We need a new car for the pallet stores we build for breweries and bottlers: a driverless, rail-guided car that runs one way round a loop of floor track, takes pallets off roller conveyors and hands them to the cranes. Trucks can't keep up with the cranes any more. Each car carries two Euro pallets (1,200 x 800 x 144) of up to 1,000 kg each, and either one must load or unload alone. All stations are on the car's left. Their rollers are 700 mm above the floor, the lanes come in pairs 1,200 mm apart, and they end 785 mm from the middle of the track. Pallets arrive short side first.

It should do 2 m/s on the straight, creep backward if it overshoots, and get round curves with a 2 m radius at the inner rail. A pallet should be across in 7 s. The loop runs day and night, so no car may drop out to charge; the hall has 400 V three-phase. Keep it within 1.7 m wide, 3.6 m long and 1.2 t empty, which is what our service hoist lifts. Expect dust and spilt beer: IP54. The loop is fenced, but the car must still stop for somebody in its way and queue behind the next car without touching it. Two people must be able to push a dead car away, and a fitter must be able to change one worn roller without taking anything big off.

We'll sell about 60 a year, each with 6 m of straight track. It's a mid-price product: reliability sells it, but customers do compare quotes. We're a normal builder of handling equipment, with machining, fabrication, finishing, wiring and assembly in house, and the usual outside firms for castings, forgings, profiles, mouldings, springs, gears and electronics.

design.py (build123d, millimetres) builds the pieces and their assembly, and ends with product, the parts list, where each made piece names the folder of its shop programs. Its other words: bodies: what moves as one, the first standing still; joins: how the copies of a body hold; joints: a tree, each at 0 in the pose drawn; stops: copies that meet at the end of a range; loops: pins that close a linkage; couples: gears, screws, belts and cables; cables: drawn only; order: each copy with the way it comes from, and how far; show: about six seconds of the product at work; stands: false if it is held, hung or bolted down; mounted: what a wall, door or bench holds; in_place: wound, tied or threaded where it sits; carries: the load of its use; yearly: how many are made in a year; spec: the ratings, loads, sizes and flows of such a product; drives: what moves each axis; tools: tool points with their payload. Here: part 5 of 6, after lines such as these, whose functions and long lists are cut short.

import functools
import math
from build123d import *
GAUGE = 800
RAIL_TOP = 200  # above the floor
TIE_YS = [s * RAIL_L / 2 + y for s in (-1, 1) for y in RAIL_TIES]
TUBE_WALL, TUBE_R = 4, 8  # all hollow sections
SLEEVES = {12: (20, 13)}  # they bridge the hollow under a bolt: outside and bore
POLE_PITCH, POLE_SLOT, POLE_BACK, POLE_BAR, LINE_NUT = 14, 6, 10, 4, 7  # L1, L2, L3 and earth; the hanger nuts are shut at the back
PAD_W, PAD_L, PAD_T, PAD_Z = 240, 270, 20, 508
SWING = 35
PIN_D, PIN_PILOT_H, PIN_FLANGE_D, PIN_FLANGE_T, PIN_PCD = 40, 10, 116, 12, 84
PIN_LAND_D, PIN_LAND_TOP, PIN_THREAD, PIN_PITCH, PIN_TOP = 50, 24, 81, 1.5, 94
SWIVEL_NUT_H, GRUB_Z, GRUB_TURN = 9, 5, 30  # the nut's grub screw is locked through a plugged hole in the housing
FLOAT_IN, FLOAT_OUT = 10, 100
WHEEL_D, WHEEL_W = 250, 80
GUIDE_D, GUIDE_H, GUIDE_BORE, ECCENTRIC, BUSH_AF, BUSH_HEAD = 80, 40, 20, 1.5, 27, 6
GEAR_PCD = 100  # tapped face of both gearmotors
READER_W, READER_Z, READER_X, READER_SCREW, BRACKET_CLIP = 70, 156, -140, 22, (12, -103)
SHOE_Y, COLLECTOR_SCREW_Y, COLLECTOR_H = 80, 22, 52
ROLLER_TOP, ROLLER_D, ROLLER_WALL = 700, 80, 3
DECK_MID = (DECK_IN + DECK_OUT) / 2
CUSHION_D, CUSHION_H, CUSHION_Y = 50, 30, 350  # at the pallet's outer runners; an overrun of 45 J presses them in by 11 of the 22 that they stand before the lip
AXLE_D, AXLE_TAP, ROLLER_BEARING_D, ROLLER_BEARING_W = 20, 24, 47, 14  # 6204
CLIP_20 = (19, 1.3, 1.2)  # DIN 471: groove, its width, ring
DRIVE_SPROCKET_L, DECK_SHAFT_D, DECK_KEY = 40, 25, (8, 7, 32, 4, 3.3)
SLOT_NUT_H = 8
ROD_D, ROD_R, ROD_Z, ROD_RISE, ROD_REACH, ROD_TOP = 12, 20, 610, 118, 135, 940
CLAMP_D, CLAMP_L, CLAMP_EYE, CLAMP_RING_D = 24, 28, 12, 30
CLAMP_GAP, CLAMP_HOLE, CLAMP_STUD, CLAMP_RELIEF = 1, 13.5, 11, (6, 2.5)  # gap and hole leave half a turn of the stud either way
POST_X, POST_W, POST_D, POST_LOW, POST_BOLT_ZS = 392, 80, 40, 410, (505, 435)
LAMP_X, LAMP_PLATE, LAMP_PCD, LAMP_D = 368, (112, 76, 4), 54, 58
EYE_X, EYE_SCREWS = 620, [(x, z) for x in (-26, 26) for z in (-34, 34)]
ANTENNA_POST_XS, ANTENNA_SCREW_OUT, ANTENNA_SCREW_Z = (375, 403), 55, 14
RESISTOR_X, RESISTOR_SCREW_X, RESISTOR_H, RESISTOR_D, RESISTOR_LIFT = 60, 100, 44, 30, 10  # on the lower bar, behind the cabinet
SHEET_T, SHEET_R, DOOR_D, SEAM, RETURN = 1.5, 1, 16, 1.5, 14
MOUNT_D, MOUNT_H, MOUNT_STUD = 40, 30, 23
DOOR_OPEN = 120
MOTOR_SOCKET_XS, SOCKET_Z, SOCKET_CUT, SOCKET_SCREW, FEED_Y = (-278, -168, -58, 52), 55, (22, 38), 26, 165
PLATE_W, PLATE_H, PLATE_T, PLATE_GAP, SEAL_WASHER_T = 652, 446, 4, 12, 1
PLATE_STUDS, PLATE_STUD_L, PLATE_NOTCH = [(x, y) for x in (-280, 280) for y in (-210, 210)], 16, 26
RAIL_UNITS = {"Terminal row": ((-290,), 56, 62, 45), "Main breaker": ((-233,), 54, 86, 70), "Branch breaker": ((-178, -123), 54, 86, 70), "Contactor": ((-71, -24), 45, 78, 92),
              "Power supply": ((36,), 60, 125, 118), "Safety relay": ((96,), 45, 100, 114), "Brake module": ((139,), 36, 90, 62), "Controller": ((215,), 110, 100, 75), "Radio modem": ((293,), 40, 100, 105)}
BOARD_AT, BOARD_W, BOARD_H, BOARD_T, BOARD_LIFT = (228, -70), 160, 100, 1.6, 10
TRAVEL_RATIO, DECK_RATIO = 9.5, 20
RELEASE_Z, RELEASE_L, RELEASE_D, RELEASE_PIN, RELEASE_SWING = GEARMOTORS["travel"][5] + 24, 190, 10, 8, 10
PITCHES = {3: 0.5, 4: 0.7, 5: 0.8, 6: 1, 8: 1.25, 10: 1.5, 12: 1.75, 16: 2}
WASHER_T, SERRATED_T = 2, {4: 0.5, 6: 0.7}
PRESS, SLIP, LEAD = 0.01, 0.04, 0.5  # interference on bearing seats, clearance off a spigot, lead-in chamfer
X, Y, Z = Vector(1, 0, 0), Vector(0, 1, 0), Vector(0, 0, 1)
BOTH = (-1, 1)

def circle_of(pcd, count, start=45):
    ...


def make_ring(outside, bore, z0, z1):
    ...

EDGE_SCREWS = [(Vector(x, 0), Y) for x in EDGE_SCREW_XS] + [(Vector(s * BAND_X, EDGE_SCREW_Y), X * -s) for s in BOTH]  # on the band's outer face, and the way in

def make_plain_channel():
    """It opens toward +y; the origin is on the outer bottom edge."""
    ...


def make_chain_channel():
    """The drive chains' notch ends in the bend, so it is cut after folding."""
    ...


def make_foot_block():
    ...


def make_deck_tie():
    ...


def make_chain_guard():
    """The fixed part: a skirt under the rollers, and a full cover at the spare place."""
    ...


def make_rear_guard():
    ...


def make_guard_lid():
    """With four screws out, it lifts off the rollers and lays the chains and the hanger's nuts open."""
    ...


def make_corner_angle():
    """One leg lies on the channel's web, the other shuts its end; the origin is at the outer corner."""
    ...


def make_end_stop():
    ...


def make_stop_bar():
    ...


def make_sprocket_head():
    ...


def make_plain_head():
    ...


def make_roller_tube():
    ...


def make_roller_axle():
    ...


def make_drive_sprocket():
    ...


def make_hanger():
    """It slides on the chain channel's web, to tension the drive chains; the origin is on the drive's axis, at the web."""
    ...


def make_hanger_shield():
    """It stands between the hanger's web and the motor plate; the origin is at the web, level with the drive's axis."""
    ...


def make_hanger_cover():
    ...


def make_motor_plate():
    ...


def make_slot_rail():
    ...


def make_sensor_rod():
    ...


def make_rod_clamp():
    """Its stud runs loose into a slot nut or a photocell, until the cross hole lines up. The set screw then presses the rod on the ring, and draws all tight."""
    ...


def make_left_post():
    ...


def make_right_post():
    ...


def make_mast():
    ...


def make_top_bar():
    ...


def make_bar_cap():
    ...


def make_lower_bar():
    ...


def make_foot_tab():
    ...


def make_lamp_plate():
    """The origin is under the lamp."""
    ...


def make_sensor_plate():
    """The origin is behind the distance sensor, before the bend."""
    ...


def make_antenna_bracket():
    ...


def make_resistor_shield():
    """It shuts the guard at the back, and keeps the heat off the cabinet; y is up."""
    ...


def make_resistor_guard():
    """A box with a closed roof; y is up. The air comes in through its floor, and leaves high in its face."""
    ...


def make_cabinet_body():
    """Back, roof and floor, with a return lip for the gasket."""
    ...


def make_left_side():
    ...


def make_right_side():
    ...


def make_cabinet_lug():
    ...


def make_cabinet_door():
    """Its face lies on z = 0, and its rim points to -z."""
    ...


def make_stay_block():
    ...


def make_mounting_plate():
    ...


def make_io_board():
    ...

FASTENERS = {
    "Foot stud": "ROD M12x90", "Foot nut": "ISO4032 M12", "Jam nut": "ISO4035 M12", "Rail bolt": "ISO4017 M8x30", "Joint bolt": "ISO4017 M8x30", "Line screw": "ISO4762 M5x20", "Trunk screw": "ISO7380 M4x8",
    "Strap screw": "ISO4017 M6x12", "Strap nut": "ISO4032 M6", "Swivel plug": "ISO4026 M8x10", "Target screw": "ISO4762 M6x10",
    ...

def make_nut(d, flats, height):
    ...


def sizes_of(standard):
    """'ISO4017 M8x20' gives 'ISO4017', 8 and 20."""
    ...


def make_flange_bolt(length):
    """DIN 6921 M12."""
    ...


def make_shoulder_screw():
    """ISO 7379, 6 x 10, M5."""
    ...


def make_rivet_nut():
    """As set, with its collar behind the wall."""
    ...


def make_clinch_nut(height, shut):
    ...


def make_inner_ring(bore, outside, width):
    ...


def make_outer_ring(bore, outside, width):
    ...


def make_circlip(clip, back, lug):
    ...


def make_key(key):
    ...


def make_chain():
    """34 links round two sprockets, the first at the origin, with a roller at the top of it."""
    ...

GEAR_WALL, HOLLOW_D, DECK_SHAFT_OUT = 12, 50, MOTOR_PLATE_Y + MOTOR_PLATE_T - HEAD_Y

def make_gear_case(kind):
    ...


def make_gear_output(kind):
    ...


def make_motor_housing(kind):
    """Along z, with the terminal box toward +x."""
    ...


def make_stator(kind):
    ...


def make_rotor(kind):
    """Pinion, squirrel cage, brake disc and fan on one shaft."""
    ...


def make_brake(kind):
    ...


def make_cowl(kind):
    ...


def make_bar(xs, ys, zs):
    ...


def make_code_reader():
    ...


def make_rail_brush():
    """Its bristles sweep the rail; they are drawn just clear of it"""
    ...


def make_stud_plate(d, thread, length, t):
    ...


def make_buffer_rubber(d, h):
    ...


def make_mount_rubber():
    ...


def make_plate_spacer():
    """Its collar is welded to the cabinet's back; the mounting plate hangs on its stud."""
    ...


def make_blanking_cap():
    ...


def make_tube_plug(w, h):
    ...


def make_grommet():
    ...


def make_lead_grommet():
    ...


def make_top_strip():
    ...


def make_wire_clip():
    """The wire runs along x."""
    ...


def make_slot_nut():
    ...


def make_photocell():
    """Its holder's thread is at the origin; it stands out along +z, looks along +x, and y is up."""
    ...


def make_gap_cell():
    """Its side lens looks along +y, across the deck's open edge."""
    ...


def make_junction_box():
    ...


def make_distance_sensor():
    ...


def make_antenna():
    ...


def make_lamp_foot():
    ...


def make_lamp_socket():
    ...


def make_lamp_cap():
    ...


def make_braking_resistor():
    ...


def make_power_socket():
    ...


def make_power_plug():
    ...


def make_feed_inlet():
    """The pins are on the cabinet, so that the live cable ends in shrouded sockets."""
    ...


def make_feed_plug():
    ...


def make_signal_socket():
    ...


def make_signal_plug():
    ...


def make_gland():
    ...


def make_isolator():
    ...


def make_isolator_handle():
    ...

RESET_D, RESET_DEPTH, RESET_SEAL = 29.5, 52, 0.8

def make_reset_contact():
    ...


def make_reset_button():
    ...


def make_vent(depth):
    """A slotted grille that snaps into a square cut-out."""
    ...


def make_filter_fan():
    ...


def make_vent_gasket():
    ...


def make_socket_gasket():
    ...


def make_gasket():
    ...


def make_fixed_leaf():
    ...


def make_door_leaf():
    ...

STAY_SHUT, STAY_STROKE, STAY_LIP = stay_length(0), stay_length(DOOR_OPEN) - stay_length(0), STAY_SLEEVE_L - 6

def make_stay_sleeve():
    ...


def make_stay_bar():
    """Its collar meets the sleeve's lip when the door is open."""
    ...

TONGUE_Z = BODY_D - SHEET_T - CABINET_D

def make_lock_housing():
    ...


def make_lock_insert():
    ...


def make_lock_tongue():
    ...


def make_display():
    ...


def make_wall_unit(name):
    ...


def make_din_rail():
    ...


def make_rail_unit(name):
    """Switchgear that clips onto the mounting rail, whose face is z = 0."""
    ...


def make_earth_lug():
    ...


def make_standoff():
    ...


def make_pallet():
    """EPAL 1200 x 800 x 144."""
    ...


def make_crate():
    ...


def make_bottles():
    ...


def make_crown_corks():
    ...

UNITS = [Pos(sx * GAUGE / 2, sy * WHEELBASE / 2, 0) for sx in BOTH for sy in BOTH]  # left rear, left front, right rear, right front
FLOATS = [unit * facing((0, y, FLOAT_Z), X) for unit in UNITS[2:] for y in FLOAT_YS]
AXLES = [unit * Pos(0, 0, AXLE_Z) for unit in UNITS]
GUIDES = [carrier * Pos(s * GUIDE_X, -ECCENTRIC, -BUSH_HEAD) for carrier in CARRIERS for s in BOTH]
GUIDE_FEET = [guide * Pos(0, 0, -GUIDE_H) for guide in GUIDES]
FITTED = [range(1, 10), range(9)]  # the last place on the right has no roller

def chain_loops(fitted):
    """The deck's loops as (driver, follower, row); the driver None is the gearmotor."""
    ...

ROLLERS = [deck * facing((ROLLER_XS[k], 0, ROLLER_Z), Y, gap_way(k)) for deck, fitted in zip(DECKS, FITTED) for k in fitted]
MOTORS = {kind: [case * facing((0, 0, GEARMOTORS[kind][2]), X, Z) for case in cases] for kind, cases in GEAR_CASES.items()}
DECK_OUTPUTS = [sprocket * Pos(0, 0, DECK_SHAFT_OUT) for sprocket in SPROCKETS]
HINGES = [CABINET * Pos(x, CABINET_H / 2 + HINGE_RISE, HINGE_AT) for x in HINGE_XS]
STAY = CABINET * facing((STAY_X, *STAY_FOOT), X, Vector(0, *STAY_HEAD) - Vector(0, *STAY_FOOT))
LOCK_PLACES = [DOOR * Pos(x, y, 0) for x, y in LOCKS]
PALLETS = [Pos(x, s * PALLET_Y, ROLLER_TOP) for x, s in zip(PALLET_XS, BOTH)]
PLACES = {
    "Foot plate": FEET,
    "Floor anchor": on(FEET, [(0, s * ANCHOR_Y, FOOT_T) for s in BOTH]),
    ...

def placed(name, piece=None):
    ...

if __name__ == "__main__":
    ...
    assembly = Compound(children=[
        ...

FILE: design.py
        *placed("Code reader", make_code_reader()),  # Code reader
        *placed("Reader screw"),  # Reader screw
        *placed("Rail brush", make_rail_brush()),  # Rail brush
        *placed("Brush screw"),  # Brush screw
        *placed("Chain channel", make_chain_channel()),  # Chain channel
        *placed("Plain channel", make_plain_channel()),  # Plain channel
        *placed("Foot block", make_foot_block()),  # Foot block
        *placed("Deck bolt"),  # Deck bolt
        *placed("Deck tie", make_deck_tie()),  # Deck tie
        *placed("Inner tie screw"),  # Inner tie screw
        *placed("Outer tie screw"),  # Outer tie screw
        *placed("Chain guard", make_chain_guard()),  # Chain guard
        *placed("Rear guard", make_rear_guard()),  # Rear guard
        *placed("Guard lid", make_guard_lid()),  # Guard lid
        *placed("Guard screw"),  # Guard screw
        *placed("Blanking cap", make_blanking_cap()),  # Blanking cap
        *placed("Spare bolt"),  # Spare bolt
        *placed("Spare nut"),  # Spare nut
        *placed("Corner angle", make_corner_angle()),  # Corner angle
        *placed("Angle screw"),  # Angle screw
        *placed("End stop", make_end_stop()),  # End stop
        *placed("Stop bar", make_stop_bar()),  # Stop bar
        *placed("Cushion plate", make_stud_plate(CUSHION_D, 10, 12, 3)),  # Cushion plate
        *placed("Cushion rubber", make_buffer_rubber(CUSHION_D, CUSHION_H)),  # Cushion rubber
        *placed("Stop bolt"),  # Stop bolt
        *placed("Roller tube", make_roller_tube()),  # Roller tube
        *placed("Sprocket head", make_sprocket_head()),  # Sprocket head
        *placed("Plain head", make_plain_head()),  # Plain head
        *placed("Roller bearing outer", make_outer_ring(AXLE_D, ROLLER_BEARING_D, ROLLER_BEARING_W)),  # Roller bearing outer
        *placed("Roller bearing inner", make_inner_ring(AXLE_D, ROLLER_BEARING_D, ROLLER_BEARING_W)),  # Roller bearing inner
        *placed("Roller circlip", make_circlip(CLIP_20, 2.6, 4)),  # Roller circlip
        *placed("Roller axle", make_roller_axle()),  # Roller axle
        *placed("Inner axle bolt"),  # Inner axle bolt
        *placed("Outer axle bolt"),  # Outer axle bolt
        *placed("Chain", make_chain()),  # Chain
        *placed("Hanger", make_hanger()),  # Hanger
        *placed("Hanger bolt", make_flange_bolt(30)),  # Hanger bolt
        *placed("Hanger nut"),  # Hanger nut
        *placed("Jack bolt"),  # Jack bolt
        *placed("Jack nut"),  # Jack nut
        *placed("Hanger shield", make_hanger_shield()),  # Hanger shield
        *placed("Hanger cover", make_hanger_cover()),  # Hanger cover
        *placed("Cover screw"),  # Cover screw
        *placed("Motor plate", make_motor_plate()),  # Motor plate
        *placed("Motor bolt"),  # Motor bolt
        *placed("Deck case", make_gear_case("deck")),  # Deck case
        *placed("Deck output", make_gear_output("deck")),  # Deck output
        *placed("Deck motor", make_motor_housing("deck")),  # Deck motor
        *placed("Deck stator", make_stator("deck")),  # Deck stator
        *placed("Deck rotor", make_rotor("deck")),  # Deck rotor
        *placed("Deck brake", make_brake("deck")),  # Deck brake
        *placed("Deck cowl", make_cowl("deck")),  # Deck cowl
        *placed("Deck key", make_key(DECK_KEY)),  # Deck key
        *placed("Drive sprocket", make_drive_sprocket()),  # Drive sprocket
        *placed("Sprocket screw"),  # Sprocket screw
        *placed("Slot rail", make_slot_rail()),  # Slot rail
        *placed("Slot rail screw"),  # Slot rail screw
        *placed("Slot nut", make_slot_nut()),  # Slot nut
        *placed("Clamp ring", make_ring(CLAMP_RING_D, CLAMP_D + LEAD, 0, CLAMP_EYE - ROD_D / 2)),  # Clamp ring
        *placed("Rod clamp", make_rod_clamp()),  # Rod clamp
        *placed("Rod screw"),  # Rod screw
        *placed("Cell screw"),  # Cell screw
        *placed("Sensor rod", make_sensor_rod()),  # Sensor rod
        *placed("Photocell", make_photocell()),  # Photocell
        *placed("Gap cell", make_gap_cell()),  # Gap cell
        *placed("Junction box", make_junction_box()),  # Junction box
        *placed("Junction screw"),  # Junction screw
        *placed("Left post", make_left_post()),  # Left post
        *placed("Right post", make_right_post()),  # Right post
        *placed("Mast", make_mast()),  # Mast
        *placed("Top bar", make_top_bar()),  # Top bar
        *placed("Lower bar", make_lower_bar()),  # Lower bar
        *placed("Foot tab", make_foot_tab()),  # Foot tab
        *placed("Tab washer", make_ring(20, 10.5, 0, WASHER_T)),  # Tab washer
        *placed("Tab bolt"),  # Tab bolt
        *placed("Tab nut"),  # Tab nut
        *placed("Post sleeve", make_ring(*SLEEVES[12], 0, POST_D - TUBE_WALL)),  # Post sleeve
        *placed("Post bolt"),  # Post bolt
        *placed("Post nut"),  # Post nut
        *placed("Tube plug", make_tube_plug(POST_W, POST_D)),  # Tube plug
        *placed("Bar cap", make_bar_cap()),  # Bar cap
        *placed("Top strip", make_top_strip()),  # Top strip
        *placed("Grommet", make_grommet()),  # Grommet
        *placed("Sensor plate", make_sensor_plate()),  # Sensor plate
        *placed("Distance sensor", make_distance_sensor()),  # Distance sensor
        *placed("Sensor screw"),  # Sensor screw
        *placed("Lamp plate", make_lamp_plate()),  # Lamp plate
        *placed("Lamp screw"),  # Lamp screw
        *placed("Lamp foot", make_lamp_foot()),  # Lamp foot
        *placed("Lamp socket", make_lamp_socket()),  # Lamp socket
        *placed("Green lens", make_ring(LAMP_D, 8, 58, 111)),  # Green lens
        *placed("Red lens", make_ring(LAMP_D, 8, 111, 158)),  # Red lens
        *placed("Lamp cap", make_lamp_cap()),  # Lamp cap
        *placed("Antenna bracket", make_antenna_bracket()),  # Antenna bracket
        *placed("Bracket screw"),  # Bracket screw
        *placed("Antenna", make_antenna()),  # Antenna
        *placed("Antenna screw"),  # Antenna screw
        *placed("Resistor shield", make_resistor_shield()),  # Resistor shield
        *placed("Resistor spacer", make_ring(8, 4.3, 0, RESISTOR_LIFT)),  # Resistor spacer
        *placed("Braking resistor", make_braking_resistor()),  # Braking resistor
        *placed("Resistor screw"),  # Resistor screw
        *placed("Resistor guard", make_resistor_guard()),  # Resistor guard
        *placed("Lead grommet", make_lead_grommet()),  # Lead grommet
        *placed("Grille screw"),  # Grille screw
        *placed("Rivet nut", make_rivet_nut()),  # Rivet nut
        *placed("Mount stud", make_stud_plate(MOUNT_D, 8, MOUNT_STUD, 2)),  # Mount stud
        *placed("Mount rubber", make_mount_rubber()),  # Mount rubber
        *placed("Cabinet body", make_cabinet_body()),  # Cabinet body
        *placed("Left side", make_left_side()),  # Left side
        *placed("Right side", make_right_side()),  # Right side
        *placed("Cabinet lug", make_cabinet_lug()),  # Cabinet lug
        *placed("Lug washer", make_ring(24, 8.4, 0, WASHER_T)),  # Lug washer
        *placed("Seal washer", make_ring(14, 8.7, 0, SEAL_WASHER_T)),  # Seal washer
        *placed("Cabinet nut"),  # Cabinet nut
        *placed("Plate spacer", make_plate_spacer()),  # Plate spacer
        *placed("Mounting plate", make_mounting_plate()),  # Mounting plate
        *placed("Plate nut"),  # Plate nut
        *placed("Power socket", make_power_socket()),  # Power socket
        *placed("Socket gasket", make_socket_gasket()),  # Socket gasket
        *placed("Vent gasket", make_vent_gasket()),  # Vent gasket
        *placed("Filter fan", make_filter_fan()),  # Filter fan
        *placed("Outlet filter", make_vent(14)),  # Outlet filter
        *placed("Motor plug", make_power_plug()),  # Motor plug
        *placed("Feed inlet", make_feed_inlet()),  # Feed inlet
        *placed("Feed gasket", make_socket_gasket()),  # Feed gasket
        *placed("Feed plug", make_feed_plug()),  # Feed plug
        *placed("Socket screw"),  # Socket screw
        *placed("Signal socket", make_signal_socket()),  # Signal socket
        *placed("Signal plug", make_signal_plug()),  # Signal plug
        *placed("Lock nut", make_nut(16, 19, 4)),  # Lock nut
        *placed("Gland", make_gland()),  # Gland
        *placed("Isolator", make_isolator()),  # Isolator
        *placed("Isolator handle", make_isolator_handle()),  # Isolator handle
        *placed("Reset contact", make_reset_contact()),  # Reset contact
        *placed("Reset button", make_reset_button()),  # Reset button
        *placed("Reset seal", make_ring(RESET_D, 22, 0, 1)),  # Reset seal
        *placed("Travel inverter", make_wall_unit("Travel inverter")),  # Travel inverter
        *placed("Deck inverter", make_wall_unit("Deck inverter")),  # Deck inverter
        *placed("Mains filter", make_wall_unit("Mains filter")),  # Mains filter
        *placed("Unit screw"),  # Unit screw
        *placed("Din rail", make_din_rail()),  # Din rail
        *placed("Din rail screw"),  # Din rail screw
        *placed("Terminal row", make_rail_unit("Terminal row")),  # Terminal row
        *placed("Main breaker", make_rail_unit("Main breaker")),  # Main breaker
        *placed("Branch breaker", make_rail_unit("Branch breaker")),  # Branch breaker
        *placed("Contactor", make_rail_unit("Contactor")),  # Contactor
        *placed("Power supply", make_rail_unit("Power supply")),  # Power supply
        *placed("Safety relay", make_rail_unit("Safety relay")),  # Safety relay
        *placed("Brake module", make_rail_unit("Brake module")),  # Brake module
        *placed("Controller", make_rail_unit("Controller")),  # Controller
        *placed("Radio modem", make_rail_unit("Radio modem")),  # Radio modem
        *placed("Earth lug", make_earth_lug()),  # Earth lug
        *placed("Earth washer", make_ring(11, 6.4, 0, SERRATED_T[6])),  # Earth washer
        *placed("Earth screw"),  # Earth screw
        *placed("Earth nut"),  # Earth nut
        *placed("Bond screw"),  # Bond screw
        *placed("Standoff", make_standoff()),  # Standoff
        *placed("IO board", make_io_board()),  # IO board
        *placed("Board screw"),  # Board screw
        *placed("Gasket", make_gasket()),  # Gasket
        *placed("Cabinet door", make_cabinet_door()),  # Cabinet door
        *placed("Fixed leaf", make_fixed_leaf()),  # Fixed leaf
        *placed("Door leaf", make_door_leaf()),  # Door leaf
        *placed("Hinge screw"),  # Hinge screw
        *placed("Roof nut", make_clinch_nut(5, True)),  # Roof nut
        *placed("Door nut", make_clinch_nut(1.5, False)),  # Door nut
        *placed("Wire clip", make_wire_clip()),  # Wire clip
        *placed("Stay block", make_stay_block()),  # Stay block
        *placed("Stay screw", make_shoulder_screw()),  # Stay screw
        *placed("Stay sleeve", make_stay_sleeve()),  # Stay sleeve
        *placed("Stay bar", make_stay_bar()),  # Stay bar
        *placed("Lock housing", make_lock_housing()),  # Lock housing
        *placed("Lock insert", make_lock_insert()),  # Lock insert
        *placed("Lock tongue", make_lock_tongue()),  # Lock tongue
        *placed("Housing nut", make_nut(20, 24, 5)),  # Housing nut
        *placed("Tongue screw"),  # Tongue screw
        *placed("Display", make_display()),  # Display
        *placed("Screen", make_bar((-68, 68), (-19, 19), (2, 2.8))),  # Screen
        *placed("Pallet", make_pallet()),  # Pallet
        *placed("Crate", make_crate()),  # Crate
        *placed("Bottles", make_bottles()),  # Bottles
        *placed("Crown corks", make_crown_corks()),  # Crown corks
    ])

# ---------------------------------------------------------------- the product

def each(name, k=0, shares=1):
    """The names of the k-th of equal shares of a piece's copies."""
    count = len(PLACES[name]) // shares
    return [f"{name}-{k * count + i + 1}" for i in range(count)]


def every(names, k=0, shares=1):
    return [copy for name in names.split(", ") for copy in each(name, k, shares)]


def place_of(copy):
    name, _, number = copy.rpartition("-")
    return PLACES[name][int(number) - 1]


def spot(frame, point=(0, 0, 0)):
    return [round(v, 3) for v in (frame * Pos(point)).position]


def aim(frame, way=Z):
    return [round(b - a, 6) + 0.0 for a, b in zip(frame.position, (frame * Pos(way)).position)]


def pairs(first, second, join):
    """Each copy of one piece with its equal share of another's."""
    count = len(PLACES[first])
    return [[f"{first}-{k + 1}", copy, join] for k in range(count) for copy in each(second, k, count)]


def put(copies, way, travel):
    return [{"put": [copy], "from": list(way), "travel": travel} for copy in copies]


def put_unit(copies, way, travel):
    return [{"put": copies, "from": list(way), "travel": travel}]


def drive_in(copies, travel=None, way=Z):
    """Copies that come in along their own axis; those that come the same way go in one step."""
    steps = {}
    for copy in copies:
        steps.setdefault(tuple(aim(place_of(copy), way)), []).append(copy)
    travel = travel or sizes_of(FASTENERS[copies[0].rpartition("-")[0]])[2] + 20
    return [{"put": some, "from": list(along), "travel": travel} for along, some in steps.items()]


def reach_in(copies, travel, *moves):
    """Copies that are brought in from the side, and go the last stretch along their own axis."""
    return [{"put": [copy], "path": [aim(place_of(copy), Z * travel), *[list(move) for move in moves]]} for copy in copies]


def aside(name, first, steps, way, travel):
    """A group that is built on the bench, starting from first, and then put in."""
    return [{"group": name, "steps": [{"put": first}, *steps]}, {"put": [f"@{name}"], "from": list(way), "travel": travel}]


def made(material, finish, names):
    return {name: {"folder": name.lower().replace(" ", "_"), "material": material, "finish": finish} for name in names.split(", ")}


def bought(name, material, finish, grams, threads=(), **more):
    return {"bought": name, "material": material, "finish": finish, "grams": grams, **({"threads": threads} if threads else {}), **more}


def tapped(d, mouths, way, depth, pitch=None, male=False):
    return [{"male": male, "d": d, "pitch": pitch or PITCHES[d], "from": list(Vector(p)), "to": list(Vector(p) + way * depth)} for p in mouths]


def stud(d, length, pitch=None, z=0):
    return tapped(d, [(0, 0, z)], -Z, length, pitch, True)


def flange_bolt(length, grams):
    return bought(f"hex flange bolt M12 x {length}, class 8.8, zinc plated, DIN 6921", "steel, class 8.8", "zinc steel", grams, stud(12, length - 3.5, z=-3.5))


def gearmotor(kind, name, grams):
    looks = {"case": ("cast iron", MOTOR_PAINT), "output": ("steel", "steel"), "motor": ("aluminium", MOTOR_PAINT), "stator": ("electrical steel and copper", "copper"),
             "rotor": ("steel", "steel"), "brake": ("steel", "blackened steel"), "cowl": ("steel", MOTOR_PAINT), "encoder": ("aluminium", "aluminium"), "release": ("steel", ZINC)}
    return {f"{kind} {part}": bought(name, *looks[part], g, tapped(8, circle_of(GEAR_PCD, 4), Z, GEAR_WALL) if part == "case" else ()) for part, g in zip(looks, grams)}


GREY, WHITE, MOTOR_PAINT, ZINC, BLACK = "#8b8d8a paint", "#dcdcd6 paint", "#55606a paint", "zinc steel", "black plastic"
S235, S355 = "mild steel S235", "structural steel S355"
LINE_UNIT, COLLECTOR_UNIT = "covered conductor line with sliding brass hanger nuts, in-line feed and transfer caps, 4 poles, 400 V 100 A, 6 m", "current collector with brass inserts, 4 poles, doubled sprung carbon shoes, 400 V 40 A"
GUIDE_UNIT, TAPER_UNIT = "polyurethane guide roller 80 x 40 with ball bearing, bore 20", "taper roller bearing 32008, 40 x 68 x 19"
STOP_UNIT, BUFFER_UNIT = "surface-mounted mushroom stop button in a yellow box, 2 NC contacts, 24 V 1 A", "rubber buffer 80 x 80, stud M12"
MOUNT_UNIT, LAMP_UNIT = "rubber buffer mount 40 x 30 M8, two studs 23 mm", "signal tower 58, green and red LED lamps, 24 V 2 W"
PLUG_UNIT, HINGE_UNIT = "rectangular connector, 8 poles and earth, 500 V 16 A, keyed, with bulkhead socket and brass inserts", "surface hinge 32 x 28, black"
LOCK_UNIT, DISPLAY_UNIT = "quarter-turn lock 20 with double-bit insert and friction ring, IP65", "panel display 152 x 54, 24 V 1 W, snap-in, front IP65"
STAY_UNIT = "telescopic lid stay, 315 long shut, with a brake that locks it open, 1500 N"
WHEEL_UNIT, CUSHION_UNIT = "drive wheel 250 x 80, 20 mm of cast polyurethane 92 Shore A bonded to an iron centre, bore 50 H7 with keyway, 1900 kg", "rubber buffer 50 x 30, stud M10"
FEED_UNIT = "rectangular connector, 3 poles and earth, 500 V 40 A, keyed, male bulkhead inlet with brass inserts and female cable end"
EDGE_UNIT = "safety contact edge 35 x 65 on its aluminium carrier, bent to order, 35 mm of overtravel to 400 N, 24 V"
RESET_UNIT = "industrial push button 22 mm with its panel seal, momentary, flush, blue, IP65"

PIECES = {
    **made("aluminium 6063-T6", "aluminium", "Rail, Slot rail"),
    **made(S355, GREY, "Tie, Cross tube, Swivel pad, Fork top, Fork cheek, Nose plate, Stop lug, Left post, Right post, Mast, Top bar, Lower bar, Corner angle, End stop, Sensor plate"),
    **made(S355, GREY, "Tie sleeve, Float bearer, Carriage plate, Carriage bar, Stop bar"),
    **made("hardened shaft steel", "ground steel", "Float rod"),
    **made("structural steel S355MC", GREY, "Chain channel"),
    **made(S235, GREY, "Side girder, End beam, Plain channel, Foot block, Chain guard, Rear guard, Guard lid, Hanger, Motor plate, Hanger shield, Hanger cover, Foot tab, Lamp plate, Stop seat, Bar cap, Scanner target"),
    **made("spring steel", GREY, "Bumper band"),
    **made(S355, ZINC, "Hook"),
    **made(S235, ZINC, "Foot plate, Joint plate, Nut bar, Swivel cap, Guide carrier, Torque arm, End washer, Collector bracket, Reader bracket, Antenna bracket, Deck tie, Roller tube, Plain head"),
    **made("steel C45", ZINC, "Swivel housing, Bearing housing, Sprocket head, Roller axle"),
    **made("steel C45", "blackened steel", "Drive sprocket"),
    **made("alloy steel 42CrMo4", "steel", "Swivel pin, Drive shaft, Idle shaft"),
    **made("steel C45", "steel", "Swivel spacer"),
    **made("free-cutting steel 11SMnPb30", ZINC, "Eccentric bush, Rod clamp"),
    **made("stainless steel 304", "stainless steel", "Sensor rod"),
    **made("galvanised steel DX51D", ZINC, "Cable duct, Resistor shield, Resistor guard, Mounting plate"),
    **made("steel DC01", WHITE, "Cabinet body, Left side, Right side, Cabinet door"),
    **made(S235, WHITE, "Stay block, Cabinet lug"),
    **made("FR4", "green plastic", "IO board"),
    **{name: {"bought": standard} for name, standard in FASTENERS.items()},
    **gearmotor("Travel", "helical-bevel gearbox 9.5:1, hollow shaft 35, with brake motor 400 V 2.2 kW 1450 rpm, brake 20 N m with latching hand release, and single-pair digital safety encoder", (11000, 3000, 5500, 9500, 6000, 4000, 700, 300, 280)),
    **gearmotor("Deck", "helical-bevel gearbox 20:1, shaft 25, with brake motor 400 V 0.55 kW 1420 rpm, brake 5 N m", (4000, 1600, 2200, 4000, 2400, 1400, 400)),
    "Conductor line": bought(LINE_UNIT, "PVC", "#2f7d46 plastic", 7800, tapped(5, [(0, y, 0) for y in TIE_YS], X, LINE_NUT)),
    "Conductor bar": bought(LINE_UNIT, "copper", "copper", 1290),
    "Line feed": bought(LINE_UNIT, "PA6", BLACK, 320),
    "Line cap": bought(LINE_UNIT, "PA6", BLACK, 22),
    "Floor anchor": bought("concrete screw 12 x 80 with hex flange head, zinc plated", "steel", ZINC, 34, hosted=True),
    "Joint washer": bought("large washer ISO 7093, 8.4 x 24 x 2", "steel", ZINC, 6.2),
    **{name: bought("thick washer DIN 7349, 5.3 x 15 x 2", "steel", ZINC, 2.4) for name in ("Line washer", "Edge washer")},
    "Trunk washer": bought("serrated lock washer DIN 6798 A 4.3", "spring steel", ZINC, 0.15),
    "Strap lug": bought("bare ring terminal 16 mm2, M6", "copper, tinned", "tin", 4.9),
    "Strap washer": bought("serrated lock washer DIN 6798 A 6.4", "spring steel", ZINC, 0.4),
    "Type plate": bought("blank rating plate 74 x 42 x 1 with four holes", "aluminium", "aluminium", 8),
    "Type rivet": bought("blind rivet 3 x 10, dome, aluminium, grip 5 to 7", "aluminium AlMg3.5", "aluminium", 0.4, set=True),
    "Slide bush": bought("flanged spacer bush 8.4 x 12 x 12.2, flange 20 x 2", "steel", ZINC, 10),
    "Wheel hub": bought(WHEEL_UNIT, "cast iron", "dark grey paint", 9900),
    "Wheel tread": bought(WHEEL_UNIT, "polyurethane rubber", "#a8642a plastic", 1400),
    "Scanner": bought("safety laser scanner on an alignment bracket, 4 m protective field, field sets switched by two-channel inputs, PL d, IP65, 24 V 7 W", "aluminium", "#e3c63a paint", 1150),
    "Fuse box": bought("fuse box 130 x 80 x 75 with two glands and three fuses 10 x 38, gG 20 A 500 V, IP65", "PC", "grey plastic", 420),
    "Cushion plate": bought(CUSHION_UNIT, "steel", ZINC, 53, stud(10, 12)),
    "Cushion rubber": bought(CUSHION_UNIT, "rubber NR", "black rubber", 55),
    "Tab washer": {"bought": "ISO7089 M10"},
    "Lug washer": bought("large washer ISO 7093, 8.4 x 24 x 2", "steel", ZINC, 6.2),
    "Top strip": bought("ribbed aluminium cover strip 50 x 3, self-adhesive, cut to length", "aluminium", "aluminium", 285),
    "Reset button": bought(RESET_UNIT, "PA6", "#27408b plastic", 16, stud(22, 18, 1.5)),
    "Reset seal": bought(RESET_UNIT, "rubber NBR", "black rubber", 0.4),
    "Reset contact": bought("contact block with collar for a 22 mm push button, 1 NO, 24 V 1 A", "PA6", BLACK, 30, tapped(22, [(0, 0, -SHEET_T)], -Z, 18, 1.5)),
    "Code tape": bought("Data Matrix code tape, self-adhesive, 22 wide", "PET", "white plastic", 45),
    "Cable trunk": bought("steel cable trunking 90 x 40 with lid, lugs, earth tab and cable gland, 6 m", "galvanised steel", ZINC, 15000),
    "Wire tray": bought("wire mesh cable tray 80 x 60 with hold-down clips", "steel", ZINC, 650),
    "Edge carrier": bought(EDGE_UNIT, "aluminium", "aluminium", 800, [thread for mouth, way in EDGE_SCREWS for thread in tapped(5, [mouth], -way, 9)]),
    "Contact edge": bought(EDGE_UNIT, "rubber EPDM", "black rubber", 1150),
    "Buffer plate": bought(BUFFER_UNIT, "steel", ZINC, 145, stud(12, 30)),
    "Buffer rubber": bought(BUFFER_UNIT, "rubber NR", "black rubber", 400),
    "Stop box": bought(STOP_UNIT, "PC", "yellow plastic", 150),
    "Stop button": bought(STOP_UNIT, "PC", "red plastic", 25),
    "Swivel seal": bought("rotary shaft seal 50 x 68 x 8, type A, nbr", "rubber NBR", "black rubber", 30),
    "Swivel cup": bought(TAPER_UNIT, "bearing steel 100Cr6", "ground steel", 89),
    "Swivel cone": bought(TAPER_UNIT, "bearing steel 100Cr6", "ground steel", 181),
    "Swivel nut": bought("slotted nut KMK 8 with locking grub screw, M40 x 1.5", "steel", "steel", 85, tapped(PIN_D, [(0, 0, 0)], Z, SWIVEL_NUT_H, PIN_PITCH)),
    "Wheel bearing outer": bought("ball bearing 6208-2RS, 40 x 80 x 18", "bearing steel 100Cr6", "ground steel", 250),
    "Wheel bearing inner": bought("ball bearing 6208-2RS, 40 x 80 x 18", "bearing steel 100Cr6", "ground steel", 120),
    "Roller bearing outer": {"bought": "BEARING 6204"},
    "Roller bearing inner": {"bought": "BEARING 6204"},
    "Wheel circlip": bought("shaft circlip DIN 471 40 x 1.75, groove 37.5 x 1.85", "spring steel", "blackened spring steel", 6, flexible=True),
    "Housing circlip": bought("bore circlip DIN 472 80 x 2.5, groove 83.5 x 2.65", "spring steel", "blackened spring steel", 22, flexible=True),
    "Float circlip": bought("shaft circlip DIN 471 30 x 1.5, groove 28.6 x 1.6", "spring steel", "blackened spring steel", 3.3, flexible=True),
    "Float bush": bought("wrapped plain bush 30 x 34 x 30, steel back with a PTFE and bronze lining", "steel", "steel", 46),
    "Roller circlip": bought("shaft circlip DIN 471 20 x 1.2, groove 19 x 1.3", "spring steel", "blackened spring steel", 1.3, flexible=True),
    "Wheel key": bought("parallel key DIN6885 A 14 x 9 x 56, steel C45", "steel C45", "bright steel", 52),
    "Drive key": bought("parallel key DIN6885 A 10 x 8 x 50, steel C45", "steel C45", "bright steel", 30),
    "Deck key": bought("parallel key DIN6885 A 8 x 7 x 32, steel C45", "steel C45", "bright steel", 13),
    "Arm bush": bought("bonded elastic bush 12 x 25 x 24, steel sleeves, outside u8", "steel", "blackened steel", 45),
    "Arm spacer": bought("spacer sleeve 13 x 24 x 20", "steel", ZINC, 50),
    "Guide ring": bought(GUIDE_UNIT, "bearing steel 100Cr6", "ground steel", 160),
    "Guide roller": bought(GUIDE_UNIT, "steel", "steel", 700),
    "Guide tread": bought(GUIDE_UNIT, "polyurethane rubber", "#b5272d plastic", 80),
    "Guide bolt": flange_bolt(60, 76),
    "Hanger bolt": flange_bolt(30, 50),
    "Collector": bought(COLLECTOR_UNIT, "PA6-GF30", BLACK, 450, tapped(5, [(0, s * COLLECTOR_SCREW_Y, 0) for s in BOTH], -X, 8)),
    "Carbon shoe": bought(COLLECTOR_UNIT, "copper graphite", "blackened steel", 12),
    "Code reader": bought("safe Data Matrix position sensor, PL e, 70 x 70 x 50 with brass inserts, reading distance 100, 24 V 6 W", "PC-ABS", "#2c6a4c plastic", 200, tapped(5, [(0, s * READER_SCREW, 0) for s in BOTH], -Z, 8)),
    "Rail brush": bought("strip brush 60 wide, nylon bristles in an aluminium back", "aluminium", BLACK, 40),
    "Blanking cap": bought("hole plug 86, flat", "PA6", BLACK, 20),
    "Chain": bought("roller chain 10B-1, simplex, 34 pitches with a joining link", "steel", "grey steel", 510),
    "Slot nut": bought("sliding nut M8 for a 20 mm channel", "steel", ZINC, 23, tapped(8, [(0, 0, 0)], Z, SLOT_NUT_H)),
    "Clamp ring": bought("spacer ring 24.5 x 30 x 6", "steel", ZINC, 11),
    "Photocell": bought("diffuse photoelectric sensor, background suppression at 250 mm, with a metal M8 holder and M12 plug, 24 V 30 mA", "PC", "#c81e1e plastic", 70, tapped(8, [(0, 0, 0)], Z, CLAMP_STUD + 2)),
    "Gap cell": bought("diffuse photoelectric sensor 12 mm with side optics, range 300 mm, in a clip for a 12 mm rod, 24 V 20 mA", "PA6", "grey plastic", 25),
    "Junction box": bought("sensor junction box, 8 M12 ports, 24 V 4 A", "PBT-GF30", "yellow plastic", 180),
    "Post sleeve": bought("spacer sleeve 13 x 20 x 36", "steel", ZINC, 51),
    "Cable clamp": bought("strain relief clamp for four 13 mm cables", "PA6", BLACK, 28),
    "Feed clip": bought("cable clip, P type, rubber-lined steel, 13 mm, for M4", "steel", "black rubber", 6),
    "Cable clip": bought("cable clip, P type, rubber-lined steel, 13 mm, for M4", "steel", "black rubber", 6),
    "Cell clip": bought("cable clip, P type, 5 mm, for M4", "PA6", "white plastic", 1),
    "Reader clip": bought("cable clip, P type, 6 mm, for M4", "PA6", BLACK, 1),
    "Cable tie": bought("cable tie 4.8 wide, black, cut to length", "PA6", BLACK, 1, flexible=True),
    "Cable coupler": bought("moulded in-line coupler M12 on a sensor lead, 4 pins, keyed, 30 V 4 A", "PA6", "#e3c21e plastic", 16),
    "Grommet": bought("open grommet for a 40 mm hole in a 4 mm wall", "rubber EPDM", "black rubber", 5),
    "Tube plug": bought("ribbed tube plug 80 x 40, for a 4 mm wall", "HDPE", BLACK, 14),
    "Distance sensor": bought("optical distance sensor, 12 m, 24 V 4 W", "aluminium", "#e3c63a paint", 450, tapped(5, EYE_SCREWS, Z, 8)),
    "Lamp foot": bought("foot for a signal tower, M20", "PA6-GF30", BLACK, 55, tapped(20, [(0, 0, 30)], -Z, 11, 1.5)),
    "Lamp socket": bought(LAMP_UNIT, "PA6-GF30", BLACK, 60, stud(20, 10, 1.5, 30)),
    "Green lens": bought(LAMP_UNIT, "PC", "#14c85a plastic", 55),
    "Red lens": bought(LAMP_UNIT, "PC", "#8c1414 plastic", 50),
    "Lamp cap": bought(LAMP_UNIT, "PA6-GF30", BLACK, 20),
    "Antenna": bought("radio antenna 5 GHz, 100 x 36 x 32, with brass inserts", "ASA", "grey plastic", 110, tapped(4, [(0, s * ANTENNA_SCREW_Z, 0) for s in BOTH], Z, 7)),
    "Braking resistor": bought("braking resistor 120 ohm 200 W in an aluminium case, with thermal cut-out", "aluminium", "aluminium", 550),
    "Resistor spacer": bought("aluminium round spacer M4 x 10, plain, outside 8", "aluminium", "aluminium", 1),
    "Lead grommet": bought("silicone grommet for a 10 mm hole, 10 x 7, 1.5 mm panel", "silicone rubber", "black rubber", 0.7),
    "Mount stud": bought(MOUNT_UNIT, "zinc steel", ZINC, 29, stud(8, MOUNT_STUD)),
    "Mount rubber": bought(MOUNT_UNIT, "rubber, 55 shore a", "black rubber", 37),
    "Rivet nut": bought("blind rivet nut M8, flat head, sheet 3-5.5, steel", "zinc steel", ZINC, 7.3, tapped(8, [(0, 0, -7)], -Z, 8), set=True),
    "Seal washer": bought("bonded seal M8, 8.7 x 14 x 1, nitrile, 400 bar", "zinc steel", ZINC, 0.55),
    "Plate spacer": bought("weld stud M8 x 16 with a collar 20 x 12", "mild steel", "steel", 36, stud(8, PLATE_STUD_L)),
    "Power socket": bought(PLUG_UNIT, "PC", "grey plastic", 40, tapped(4, [(0, s * SOCKET_SCREW, 1) for s in BOTH], Z, 9)),
    "Socket gasket": bought(PLUG_UNIT, "rubber NBR", "black rubber", 2),
    "Vent gasket": bought("sponge seal EPDM 8 x 2 for a 92 mm cut-out, self-adhesive, pressed to 1.4", "foam", "black rubber", 2),
    "Filter fan": bought("filter fan 24 V 6 W, 60 m3/h, IP54, for a 92 mm cut-out, snap-in", "ABS V0", "#c9c8c0 plastic", 260),
    "Outlet filter": bought("outlet filter, IP54, for a 92 mm cut-out, snap-in", "ABS V0", "#c9c8c0 plastic", 70),
    "Earth washer": bought("serrated lock washer DIN 6798 A 6.4", "spring steel", ZINC, 0.4),
    "Motor plug": bought(PLUG_UNIT, "PC", "#77797a plastic", 70),
    "Feed inlet": bought(FEED_UNIT, "PC", "grey plastic", 45, tapped(4, [(0, s * SOCKET_SCREW, 1) for s in BOTH], Z, 9)),
    "Feed gasket": bought(FEED_UNIT, "rubber NBR", "black rubber", 2),
    "Feed plug": bought(FEED_UNIT, "PC", "#c9c8c0 plastic", 80),
    "Signal socket": bought("panel socket M12, 12 pins, keyed, rear thread M16, IP67, 30 V 1.5 A", "brass", "brass", 18, stud(16, 10, 1.5) + tapped(12, [(0, 0, 14)], -Z, 8, 1)),
    "Signal plug": bought("moulded cable plug M12, 12 pins, keyed, 30 V 1.5 A", "PA6", "#4f7f63 plastic", 14, stud(12, 7, 1, 14)),
    "Lock nut": bought("panel nut M16 x 1.5", "brass", "nickel", 4, tapped(16, [(0, 0, 0)], Z, 4, 1.5)),
    "Gland": bought("cable gland M16 x 1.5, for 5 to 9 mm, IP68", "brass", "nickel", 20, stud(16, 8, 1.5)),
    "Isolator": bought("main switch, 3 poles, 400 V 25 A, centre mounting", "PA6", BLACK, 170, tapped(22, [(0, 0, -SHEET_T)], -Z, 12, 1.5)),
    "Isolator handle": bought("lockable handle for a main switch, M22, IP65", "PC", "red plastic", 45, stud(22, 12, 1.5)),
    "Travel inverter": bought("frequency inverter 400 V 2.2 kW 5.5 A, 11 A peak, with safe torque off, safely limited speed, safe speed output and input for a single-pair digital encoder", "PC-ABS V0", "#3c4046 plastic", 1800),
    "Deck inverter": bought("frequency inverter 400 V 0.55 kW 2 A, 4 A peak, with safe torque off", "PC-ABS V0", "#3c4046 plastic", 1100),
    "Mains filter": bought("mains filter, 3 phases, 400 V 16 A", "aluminium", "aluminium", 800),
    "Din rail": bought("mounting rail EN 60715 35 x 7.5, 644 long", "steel", ZINC, 225),
    "Terminal row": bought("terminal blocks 2.5 mm2, 10 ways, 500 V 24 A", "PA6", "grey plastic", 90),
    "Main breaker": bought("circuit breaker, 3 poles, 400 V, C 16 A", "PA6", "white plastic", 350),
    "Branch breaker": bought("circuit breaker, 3 poles, 400 V, C 6 A", "PA6", "white plastic", 350),
    "Contactor": bought("contactor 400 V 18 A, coil 24 V, with mirror contact", "PA6", "#3c4046 plastic", 480),
    "Power supply": bought("power supply 400 V to 24 V 10 A 240 W, with buffer and four electronically fused outputs", "aluminium", "aluminium", 900),
    "Safety relay": bought("programmable safety relay, PL e, 20 safe inputs, 16 safe outputs, input for a safe position sensor, monitored reset, 24 V 6 W", "PA6", "yellow plastic", 350),
    "Brake module": bought("brake rectifier and relay module with two-channel safe brake control, 4 channels, 400 V 1 A", "PA6", "grey plastic", 150),
    "Controller": bought("vehicle controller with field bus, 24 V 8 W", "PC-ABS V0", "#2b4a7a plastic", 420),
    "Radio modem": bought("industrial radio modem, 24 V 6 W", "aluminium", "#55606a paint", 400),
    "Earth lug": bought("ring terminal M6, 4 to 6 mm2, earth", "copper", "tin", 2),
    "Standoff": bought("hexagon standoff M3 x 10, male and female", "brass", "nickel", 2, stud(3, 6) + tapped(3, [(0, 0, BOARD_LIFT)], -Z, 6)),
    "Gasket": bought("hollow sponge seal EPDM 8 x 22, self-adhesive, pressed to 16", "foam", "black rubber", 90),
    "Fixed leaf": bought(HINGE_UNIT, "zinc", "#2a2a2c paint", 10),
    "Door leaf": bought(HINGE_UNIT, "zinc", "#2a2a2c paint", 8),
    "Roof nut": bought("blind self-clinching nut M3, closed end, for a 4.2 hole", "steel", ZINC, 1.3, tapped(3, [(0, 0, -0.9)], Z, 5.9)),
    "Door nut": {"bought": "CLINCH M3"},
    "Wire clip": bought("self-adhesive cable clip 20 x 20 for a 4 mm wire", "PA6", "white plastic", 1),
    "Stay sleeve": bought(STAY_UNIT, "steel", ZINC, 110),
    "Stay bar": bought(STAY_UNIT, "steel", ZINC, 80),
    "Stay screw": bought("shoulder screw 6 x 10, M5, ISO 7379, 12.9", "alloy steel 12.9", "blackened steel", 5.9, stud(5, 7.1, z=-2.4)),
    "Lock housing": bought(LOCK_UNIT, "zinc", "black paint", 28, stud(20, 13, 1.5)),
    "Lock insert": bought(LOCK_UNIT, "zinc", "black paint", 20, tapped(5, [(0, 0, TONGUE_Z - 2.8)], Z, 12)),

    "Lock tongue": bought("tongue 25 for a quarter-turn lock", "steel", ZINC, 11),
    "Housing nut": bought("panel nut M20 x 1.5", "steel", ZINC, 7, tapped(20, [(0, 0, 0)], Z, 5, 1.5)),
    "Display": bought(DISPLAY_UNIT, "PC-ABS V0", "#16305e plastic", 110),
    "Screen": bought(DISPLAY_UNIT, "PC", BLACK, 8),
    "Pallet": bought("Euro pallet EPAL 1200 x 800", "pine", "pine", 25000, prop=True),
    "Crate": bought("beer crate 400 x 300 for 20 bottles", "HDPE", "#b9873c plastic", 2000, prop=True),
    "Bottles": bought("20 bottles of beer, 0.5 l", "glass", "#24300f plastic", 17400, prop=True),
    "Crown corks": bought("20 bottles of beer, 0.5 l", "steel", "#d9d2a6 paint", 40, prop=True),
}

ROLLER_COUNT, GUIDE_COUNT = len(ROLLERS), len(GUIDES)
GUARDS = every("Rear guard, Chain guard")
UNIT_NAMES, DECK_NAMES = ("left rear", "left front", "right rear", "right front"), ("rear deck", "front deck")
ON_ONE_FORK = (every("Collector bracket, Collector bolt, Collector, Carbon shoe, Collector screw") + ["Feed clip-1", "Clip screw-1"],
               every("Reader bracket, Reader bolt, Code reader, Reader screw") + ["Reader clip-1", "Clip screw-2"] + every("Rail brush, Brush screw", 0, 2), [], every("Rail brush, Brush screw", 1, 2))
ROOF_CLIPS, DOOR_CLIPS = each("Wire clip")[:2], each("Wire clip")[2:]
WALL_EARTH, DOOR_EARTH, CHASSIS_EARTH = [[f"Earth lug-{k + 2}", f"Earth washer-{k + 2}", f"Bond screw-{k + 1}"] for k in range(3)]
MOVING = {
    **{f"{name} fork": every("Fork top, Fork cheek, Nose plate, Swivel pin, Pin screw, Swivel cone, Swivel spacer, Swivel nut, Bearing housing, Housing bolt, Housing circlip, Wheel bearing outer, Hook, Hook bolt", k, 4) + ON_ONE_FORK[k]
       + every("Guide carrier, Carrier bolt, Eccentric bush, Guide ring, Guide bolt", k, 4)
       + (every("Stop lug, Travel case, Travel motor, Travel stator, Travel brake, Travel encoder, Travel cowl, "
                "Torque arm, Arm bolt, Arm bush, Arm spacer, Anchor bolt", k, 2) if k < 2 else []) for k, name in enumerate(UNIT_NAMES)},
    **{f"{name} wheel": every("Wheel hub, Wheel tread, Wheel key, Wheel bearing inner, Wheel circlip", k, 4)
       + (every("Drive shaft, Drive key, Travel output, End washer, End bolt", k, 2) if k < 2 else each("Idle shaft", k - 2, 2)) for k, name in enumerate(UNIT_NAMES)},
    **{f"{name} rotor": each("Travel rotor", k, 2) for k, name in enumerate(UNIT_NAMES[:2])},
    **{f"{name} release": each("Travel release", k, 2) for k, name in enumerate(UNIT_NAMES[:2])},
    **{f"{name} carriage": every("Carriage plate, Carriage bar, Float bush, Carriage bolt", k, 2) + every("Swivel housing, Swivel seal, Swivel cup, Swivel plug, Swivel cap, Cap screw", k + 2, 4)
       for k, name in enumerate(UNIT_NAMES[2:])},
    **{f"guide {k + 1}": every("Guide roller, Guide tread", k, GUIDE_COUNT) for k in range(GUIDE_COUNT)},
    **{name: every("Deck output, Deck key, Drive sprocket, Sprocket screw", k, 2) for k, name in enumerate(DECK_NAMES)},
    **{f"{name} rotor": each("Deck rotor", k, 2) for k, name in enumerate(DECK_NAMES)},
    **{f"roller {k + 1}": every("Roller tube, Sprocket head, Plain head, Roller bearing outer", k, ROLLER_COUNT) for k in range(ROLLER_COUNT)},
    "door": every("Cabinet door, Door leaf, Door nut, Lock housing, Housing nut, Display, Screen") + every("Hinge screw, Stay block, Stay screw", 1, 2) + DOOR_EARTH + DOOR_CLIPS,
    "stay sleeve": each("Stay sleeve"),
    "stay bar": each("Stay bar"),
    **{f"lock {k + 1}": every("Lock insert, Lock tongue, Tongue screw", k, 2) for k in range(2)},
    **{f"{name} load": every("Pallet, Crate, Bottles, Crown corks", k, 2) for k, name in enumerate(DECK_NAMES)},
}
TRACK_COPIES = every("Foot plate, Floor anchor, Foot stud, Jam nut, Tie sleeve, Foot nut, Tie, Nut bar, Rail, Slide bush, Rail bolt, Joint plate, Joint washer, Joint bolt, "
                     "Conductor line, Conductor bar, Line feed, Line cap, Line washer, Line screw, Code tape, Cable trunk, Trunk washer, Trunk screw, Strap lug, Strap washer, Strap screw, Strap nut")
ELSEWHERE = set(TRACK_COPIES).union(*MOVING.values())
BODIES = {"track": TRACK_COPIES, "car": [copy for name in PLACES for copy in each(name) if copy not in ELSEWHERE], **MOVING}

JOINS = [
    # Welds are MAG fillets; stop bars and guards are stitched, the roller heads are welded all round, and the cabinet has tight TIG seams.
    *[[girder, copy, "weld"] for girder in each("Side girder") for copy in every("End beam, Cross tube")],
    *[[copy, f"Cross tube-{2 + 2 * k + i}", "weld"] for k in range(2) for copy in every("Swivel pad, Float bearer", k, 2) for i in range(2)],
    *pairs("Tie", "Tie sleeve", "weld"), *pairs("Carriage plate", "Carriage bar", "weld"), *pairs("End stop", "Stop bar", "weld"),
    *[[channel, guard, "weld"] for channel, guard in zip(each("Chain channel"), GUARDS)],
    *pairs("Fork top", "Fork cheek", "weld"), *[[f"Fork top-{k + 1}", lug, "weld"] for k, lug in enumerate(each("Stop lug"))],
    *[[cheek, nose, "weld"] for k in range(4) for cheek in each("Fork cheek", k, 4) for nose in each("Nose plate", k, 4)],
    *[[f"{channel}-{k + 1}", foot, "weld"] for k in range(2) for i, channel in enumerate(("Chain channel", "Plain channel")) for foot in each("Foot block", 2 * k + i, 4)],
    *pairs("Hanger", "Motor plate", "weld"), *pairs("Hanger", "Hanger shield", "weld"), *pairs("Motor plate", "Hanger shield", "weld"),
    *pairs("Roller tube", "Sprocket head", "weld"), *pairs("Roller tube", "Plain head", "weld"),
    *[[post_, bar, "weld"] for post_ in ("Left post-1", "Right post-1") for bar in ("Top bar-1", "Lower bar-1")],
    *[[post_, tab, "weld"] for post_, tab in zip(every("Left post, Right post, Mast"), each("Foot tab"))],
    ["Right post-1", "Lamp plate-1", "weld"], ["Mast-1", "Sensor plate-1", "weld"], *pairs("Cabinet body", "Left side", "weld"), *pairs("Cabinet body", "Right side", "weld"),
    ["Right side-1", "Stay block-1", "weld"], ["Cabinet door-1", "Stay block-2", "weld"],
    ["Left post-1", "Stop seat-1", "weld"], ["Mast-1", "Stop seat-2", "weld"], ["Top bar-1", "Bar cap-1", "weld"],
    ["Left side-1", "Cabinet lug-1", "weld"], ["Right side-1", "Cabinet lug-2", "weld"], *pairs("Cabinet body", "Plate spacer", "weld"),
    *[[bar, nut, "stake"] for k, bar in enumerate(("Lower bar-1", "Top bar-1")) for nut in each("Rivet nut", k, 2)], *[["End beam-1", rivet, "stake"] for rivet in each("Type rivet")],
    *pairs("Cabinet body", "Roof nut", "press"), *pairs("Cabinet door", "Door nut", "press"),  # clinched: the sheet flows into each nut's undercut, and the powder coat seals the seam
    *[["Cabinet body-1", clip, "glue"] for clip in ROOF_CLIPS], *[["Cabinet door-1", clip, "glue"] for clip in DOOR_CLIPS],
    *pairs("Swivel housing", "Swivel cup", "press"), *pairs("Swivel housing", "Swivel seal", "press"),
    *pairs("Carriage bar", "Float bush", "press"), *pairs("Torque arm", "Arm bush", "press"),
    *[[shaft, hub, "press"] for shaft, hub in zip(every("Drive shaft, Idle shaft"), each("Wheel hub"))],
    *[[shaft, inner, "press"] for k, shaft in enumerate(every("Drive shaft, Idle shaft")) for inner in each("Wheel bearing inner", k, 4)],
    *[[f"{head}-{k + 1}", f"Roller bearing outer-{2 * k + i + 1}", "press"] for k in range(ROLLER_COUNT) for i, head in enumerate(("Sprocket head", "Plain head"))],
    ["Mast-1", "Tube plug-1", "press"], ["Top bar-1", "Top strip-1", "glue"], ["Rail-1", "Code tape-1", "glue"], ["Rail-2", "Code tape-2", "glue"], ["Cabinet body-1", "Gasket-1", "glue"], ["Display-1", "Screen-1", "glue"],
    *[[guard, cap, "snap"] for guard, cap in zip(GUARDS, each("Blanking cap"))], ["Cabinet door-1", "Display-1", "snap"], ["Left side-1", "Outlet filter-1", "snap"], ["Cabinet body-1", "Filter fan-1", "snap"],
    ["Left side-1", "Vent gasket-1", "glue"], ["Cabinet body-1", "Vent gasket-2", "glue"],
    *[["Din rail-1", copy, "snap"] for name in RAIL_UNITS for copy in each(name)],
    *[[f"Sensor rod-{4 * k + 4}", f"Gap cell-{k + 1}", "clamp"] for k in range(2)],
    *[[crate, ([f"Pallet-{k + 1}"] * 8 + each("Crate", k, 2))[i], "rests"] for k in range(2) for i, crate in enumerate(each("Crate", k, 2))],
    *[[bottles, crate, "rests"] for k in range(2) for bottles, crate in zip(each("Bottles", k, 2), each("Crate", k, 2)[-8:])],
]


def hinge(name, parent, child, frame, way=Z, point=(0, 0, 0), **more):
    return {"name": name, "type": "hinge", "on": parent, "moves": child, "at": spot(frame, point), "axis": aim(frame, way), **more}


def wheel_turn(mm):
    return round(math.degrees(mm / (WHEEL_D / 2)))


def roller_turn(mm):
    return round(math.degrees(mm / (ROLLER_D / 2)))


OFF_STRAIGHT = 5600
IN_CURVE = {"left rear wheel": wheel_turn(OFF_STRAIGHT)}
JOINTS = [
    {"name": "travel", "type": "slide", "on": "track", "moves": "car", "at": [-GAUGE / 2, 0, RAIL_TOP], "axis": [0, 1, 0], "range": [-600, OFF_STRAIGHT + 100], "comes_out": True},
    *[hinge(f"{name} swivel", "car", f"{name} fork", unit, point=(0, 0, PAD_Z + PAD_T), range=[-SWING, SWING], after=IN_CURVE) for name, unit in zip(UNIT_NAMES[:2], UNITS)],
    *[{"name": f"{name} float", "type": "slide", "on": "car", "moves": f"{name} carriage", "at": spot(rod), "axis": [1, 0, 0], "range": [-FLOAT_IN, FLOAT_OUT], "after": IN_CURVE}
      for name, rod in zip(UNIT_NAMES[2:], FLOATS[::2])],
    *[hinge(f"{name} swivel", f"{name} carriage", f"{name} fork", unit, point=(0, 0, PAD_Z + PAD_T), after=IN_CURVE) for name, unit in zip(UNIT_NAMES[2:], UNITS[2:])],
    *[hinge(f"{name} wheel", f"{name} fork", f"{name} wheel", AXLES[k], X) for k, name in enumerate(UNIT_NAMES)],
    *[hinge(f"{name} rotor", f"{name} fork", f"{name} rotor", MOTORS["travel"][k], point=(0, 0, 240)) for k, name in enumerate(UNIT_NAMES[:2])],
    *[hinge(f"{name} release", f"{name} fork", f"{name} release", MOTORS["travel"][k], Y, (0, 0, RELEASE_Z), range=[0, RELEASE_SWING], holds_by=every("Travel brake, Travel release", k, 2))
      for k, name in enumerate(UNIT_NAMES[:2])],
    *[hinge(f"guide {k + 1}", f"{UNIT_NAMES[k // 4]} fork", f"guide {k + 1}", GUIDE_FEET[k], point=(0, 0, GUIDE_H / 2)) for k in range(GUIDE_COUNT)],
    *[hinge(name, "car", name, Pos(spot(DECK_OUTPUTS[k])), -Y) for k, name in enumerate(DECK_NAMES)],
    *[hinge(f"{name} rotor", "car", f"{name} rotor", MOTORS["deck"][k], point=(0, 0, 175)) for k, name in enumerate(DECK_NAMES)],
    *[hinge(f"roller {k + 1}", "car", f"roller {k + 1}", Pos(spot(roller, (0, 0, DECK_MID))), -Y) for k, roller in enumerate(ROLLERS)],
    *[hinge(f"lock {k + 1}", "door", f"lock {k + 1}", lock, range=[0, 90], holds_by=every("Lock housing, Lock insert", k, 2)) for k, lock in enumerate(LOCK_PLACES)],
    hinge("door", "car", "door", HINGES[1], -X, range=[0, DOOR_OPEN], after={"lock 1": 90, "lock 2": 90}, holds_by=every("Stay sleeve, Stay bar")),
    hinge("stay pivot", "car", "stay sleeve", STAY),
    {"name": "stay slide", "type": "slide", "on": "stay sleeve", "moves": "stay bar", "at": spot(STAY, (STAY_LIP, 0, 0)), "axis": aim(STAY, X), "range": [0, round(STAY_STROKE, 2)]},
    *[{"name": f"{name} load", "type": "slide", "on": "car", "moves": f"{name} load", "at": spot(PALLETS[k]), "axis": [-1, 0, 0], "range": [0, 1500], "loose": True} for k, name in enumerate(DECK_NAMES)],
]


def chain_couples(deck):
    number = {k: deck * len(FITTED[0]) + i + 1 for i, k in enumerate(FITTED[deck])}
    return [{"follows": f"roller {number[follower]}", "drive": DECK_NAMES[deck] if driver is None else f"roller {number[driver]}", "belt": chain,
             "between": [f"Sprocket head-{number[follower]}", f"Drive sprocket-{deck + 1}" if driver is None else f"Sprocket head-{number[driver]}"]}
            for (driver, follower, _), chain in zip(chain_loops(FITTED[deck]), each("Chain", deck, 2))]


COUPLES = [
    {"follows": "travel", "drive": "left rear wheel", "between": ["Rail-1", "Wheel tread-1"], "friction": True},
    *[{"follows": f"{UNIT_NAMES[k]} wheel", "drive": "travel", "between": [f"Wheel tread-{k + 1}", f"Rail-{k // 2 * 2 + 1}"], "friction": True} for k in (1, 2, 3)],
    *[{"follows": f"guide {k + 1}", "drive": "travel", "between": [f"Guide tread-{k + 1}", f"Rail-{k // 8 * 2 + 1}"], "friction": True} for k in range(GUIDE_COUNT)],
    *[{"follows": f"{name} rotor", "drive": f"{name} wheel", "ratio": TRAVEL_RATIO, "between": every("Travel rotor, Travel output", k, 2), "unit": True} for k, name in enumerate(UNIT_NAMES[:2])],
    *[{"follows": f"{name} rotor", "drive": name, "ratio": DECK_RATIO, "between": every("Deck rotor, Deck output", k, 2), "unit": True} for k, name in enumerate(DECK_NAMES)],
    *chain_couples(0), *chain_couples(1),
]


def track_order():
    ties = [step for k, tie in enumerate(each("Tie")) for step in aside(f"tie {k + 1}", [tie], put_unit(each("Tie sleeve", k, len(TIE_YS)), Z, 50), Z, 100)]
    return [{"put": each("Foot plate")}, *drive_in(each("Foot stud"), 20), *drive_in(each("Jam nut"), 90), *put_unit(each("Foot nut", 0, 2), Z, 90),
            *ties, *drive_in(each("Foot nut", 1, 2), 40), *put_unit(each("Nut bar", 0, 2), -X, 130), *put_unit(each("Nut bar", 1, 2), X, 130),
            *put(each("Rail"), Z, 130), *put(each("Joint plate"), -Z, 20), *drive_in(each("Joint washer"), 20),
            *drive_in(each("Slide bush"), 20), *drive_in(each("Rail bolt")), *drive_in(each("Joint bolt")), *drive_in(each("Floor anchor"), 100),
            *put_unit(every("Conductor line, Conductor bar, Line feed, Line cap"), X, 60), *drive_in(each("Line washer"), 20), *drive_in(each("Line screw")),
            *put(each("Code tape"), -X, 60), *put(each("Cable trunk"), Z, 50), *drive_in(each("Trunk washer"), 50), *drive_in(each("Trunk screw")),
            *drive_in(each("Strap lug"), 50), *drive_in(each("Strap washer"), 50), *drive_in(each("Strap screw")), *drive_in(each("Strap nut"), 20)]
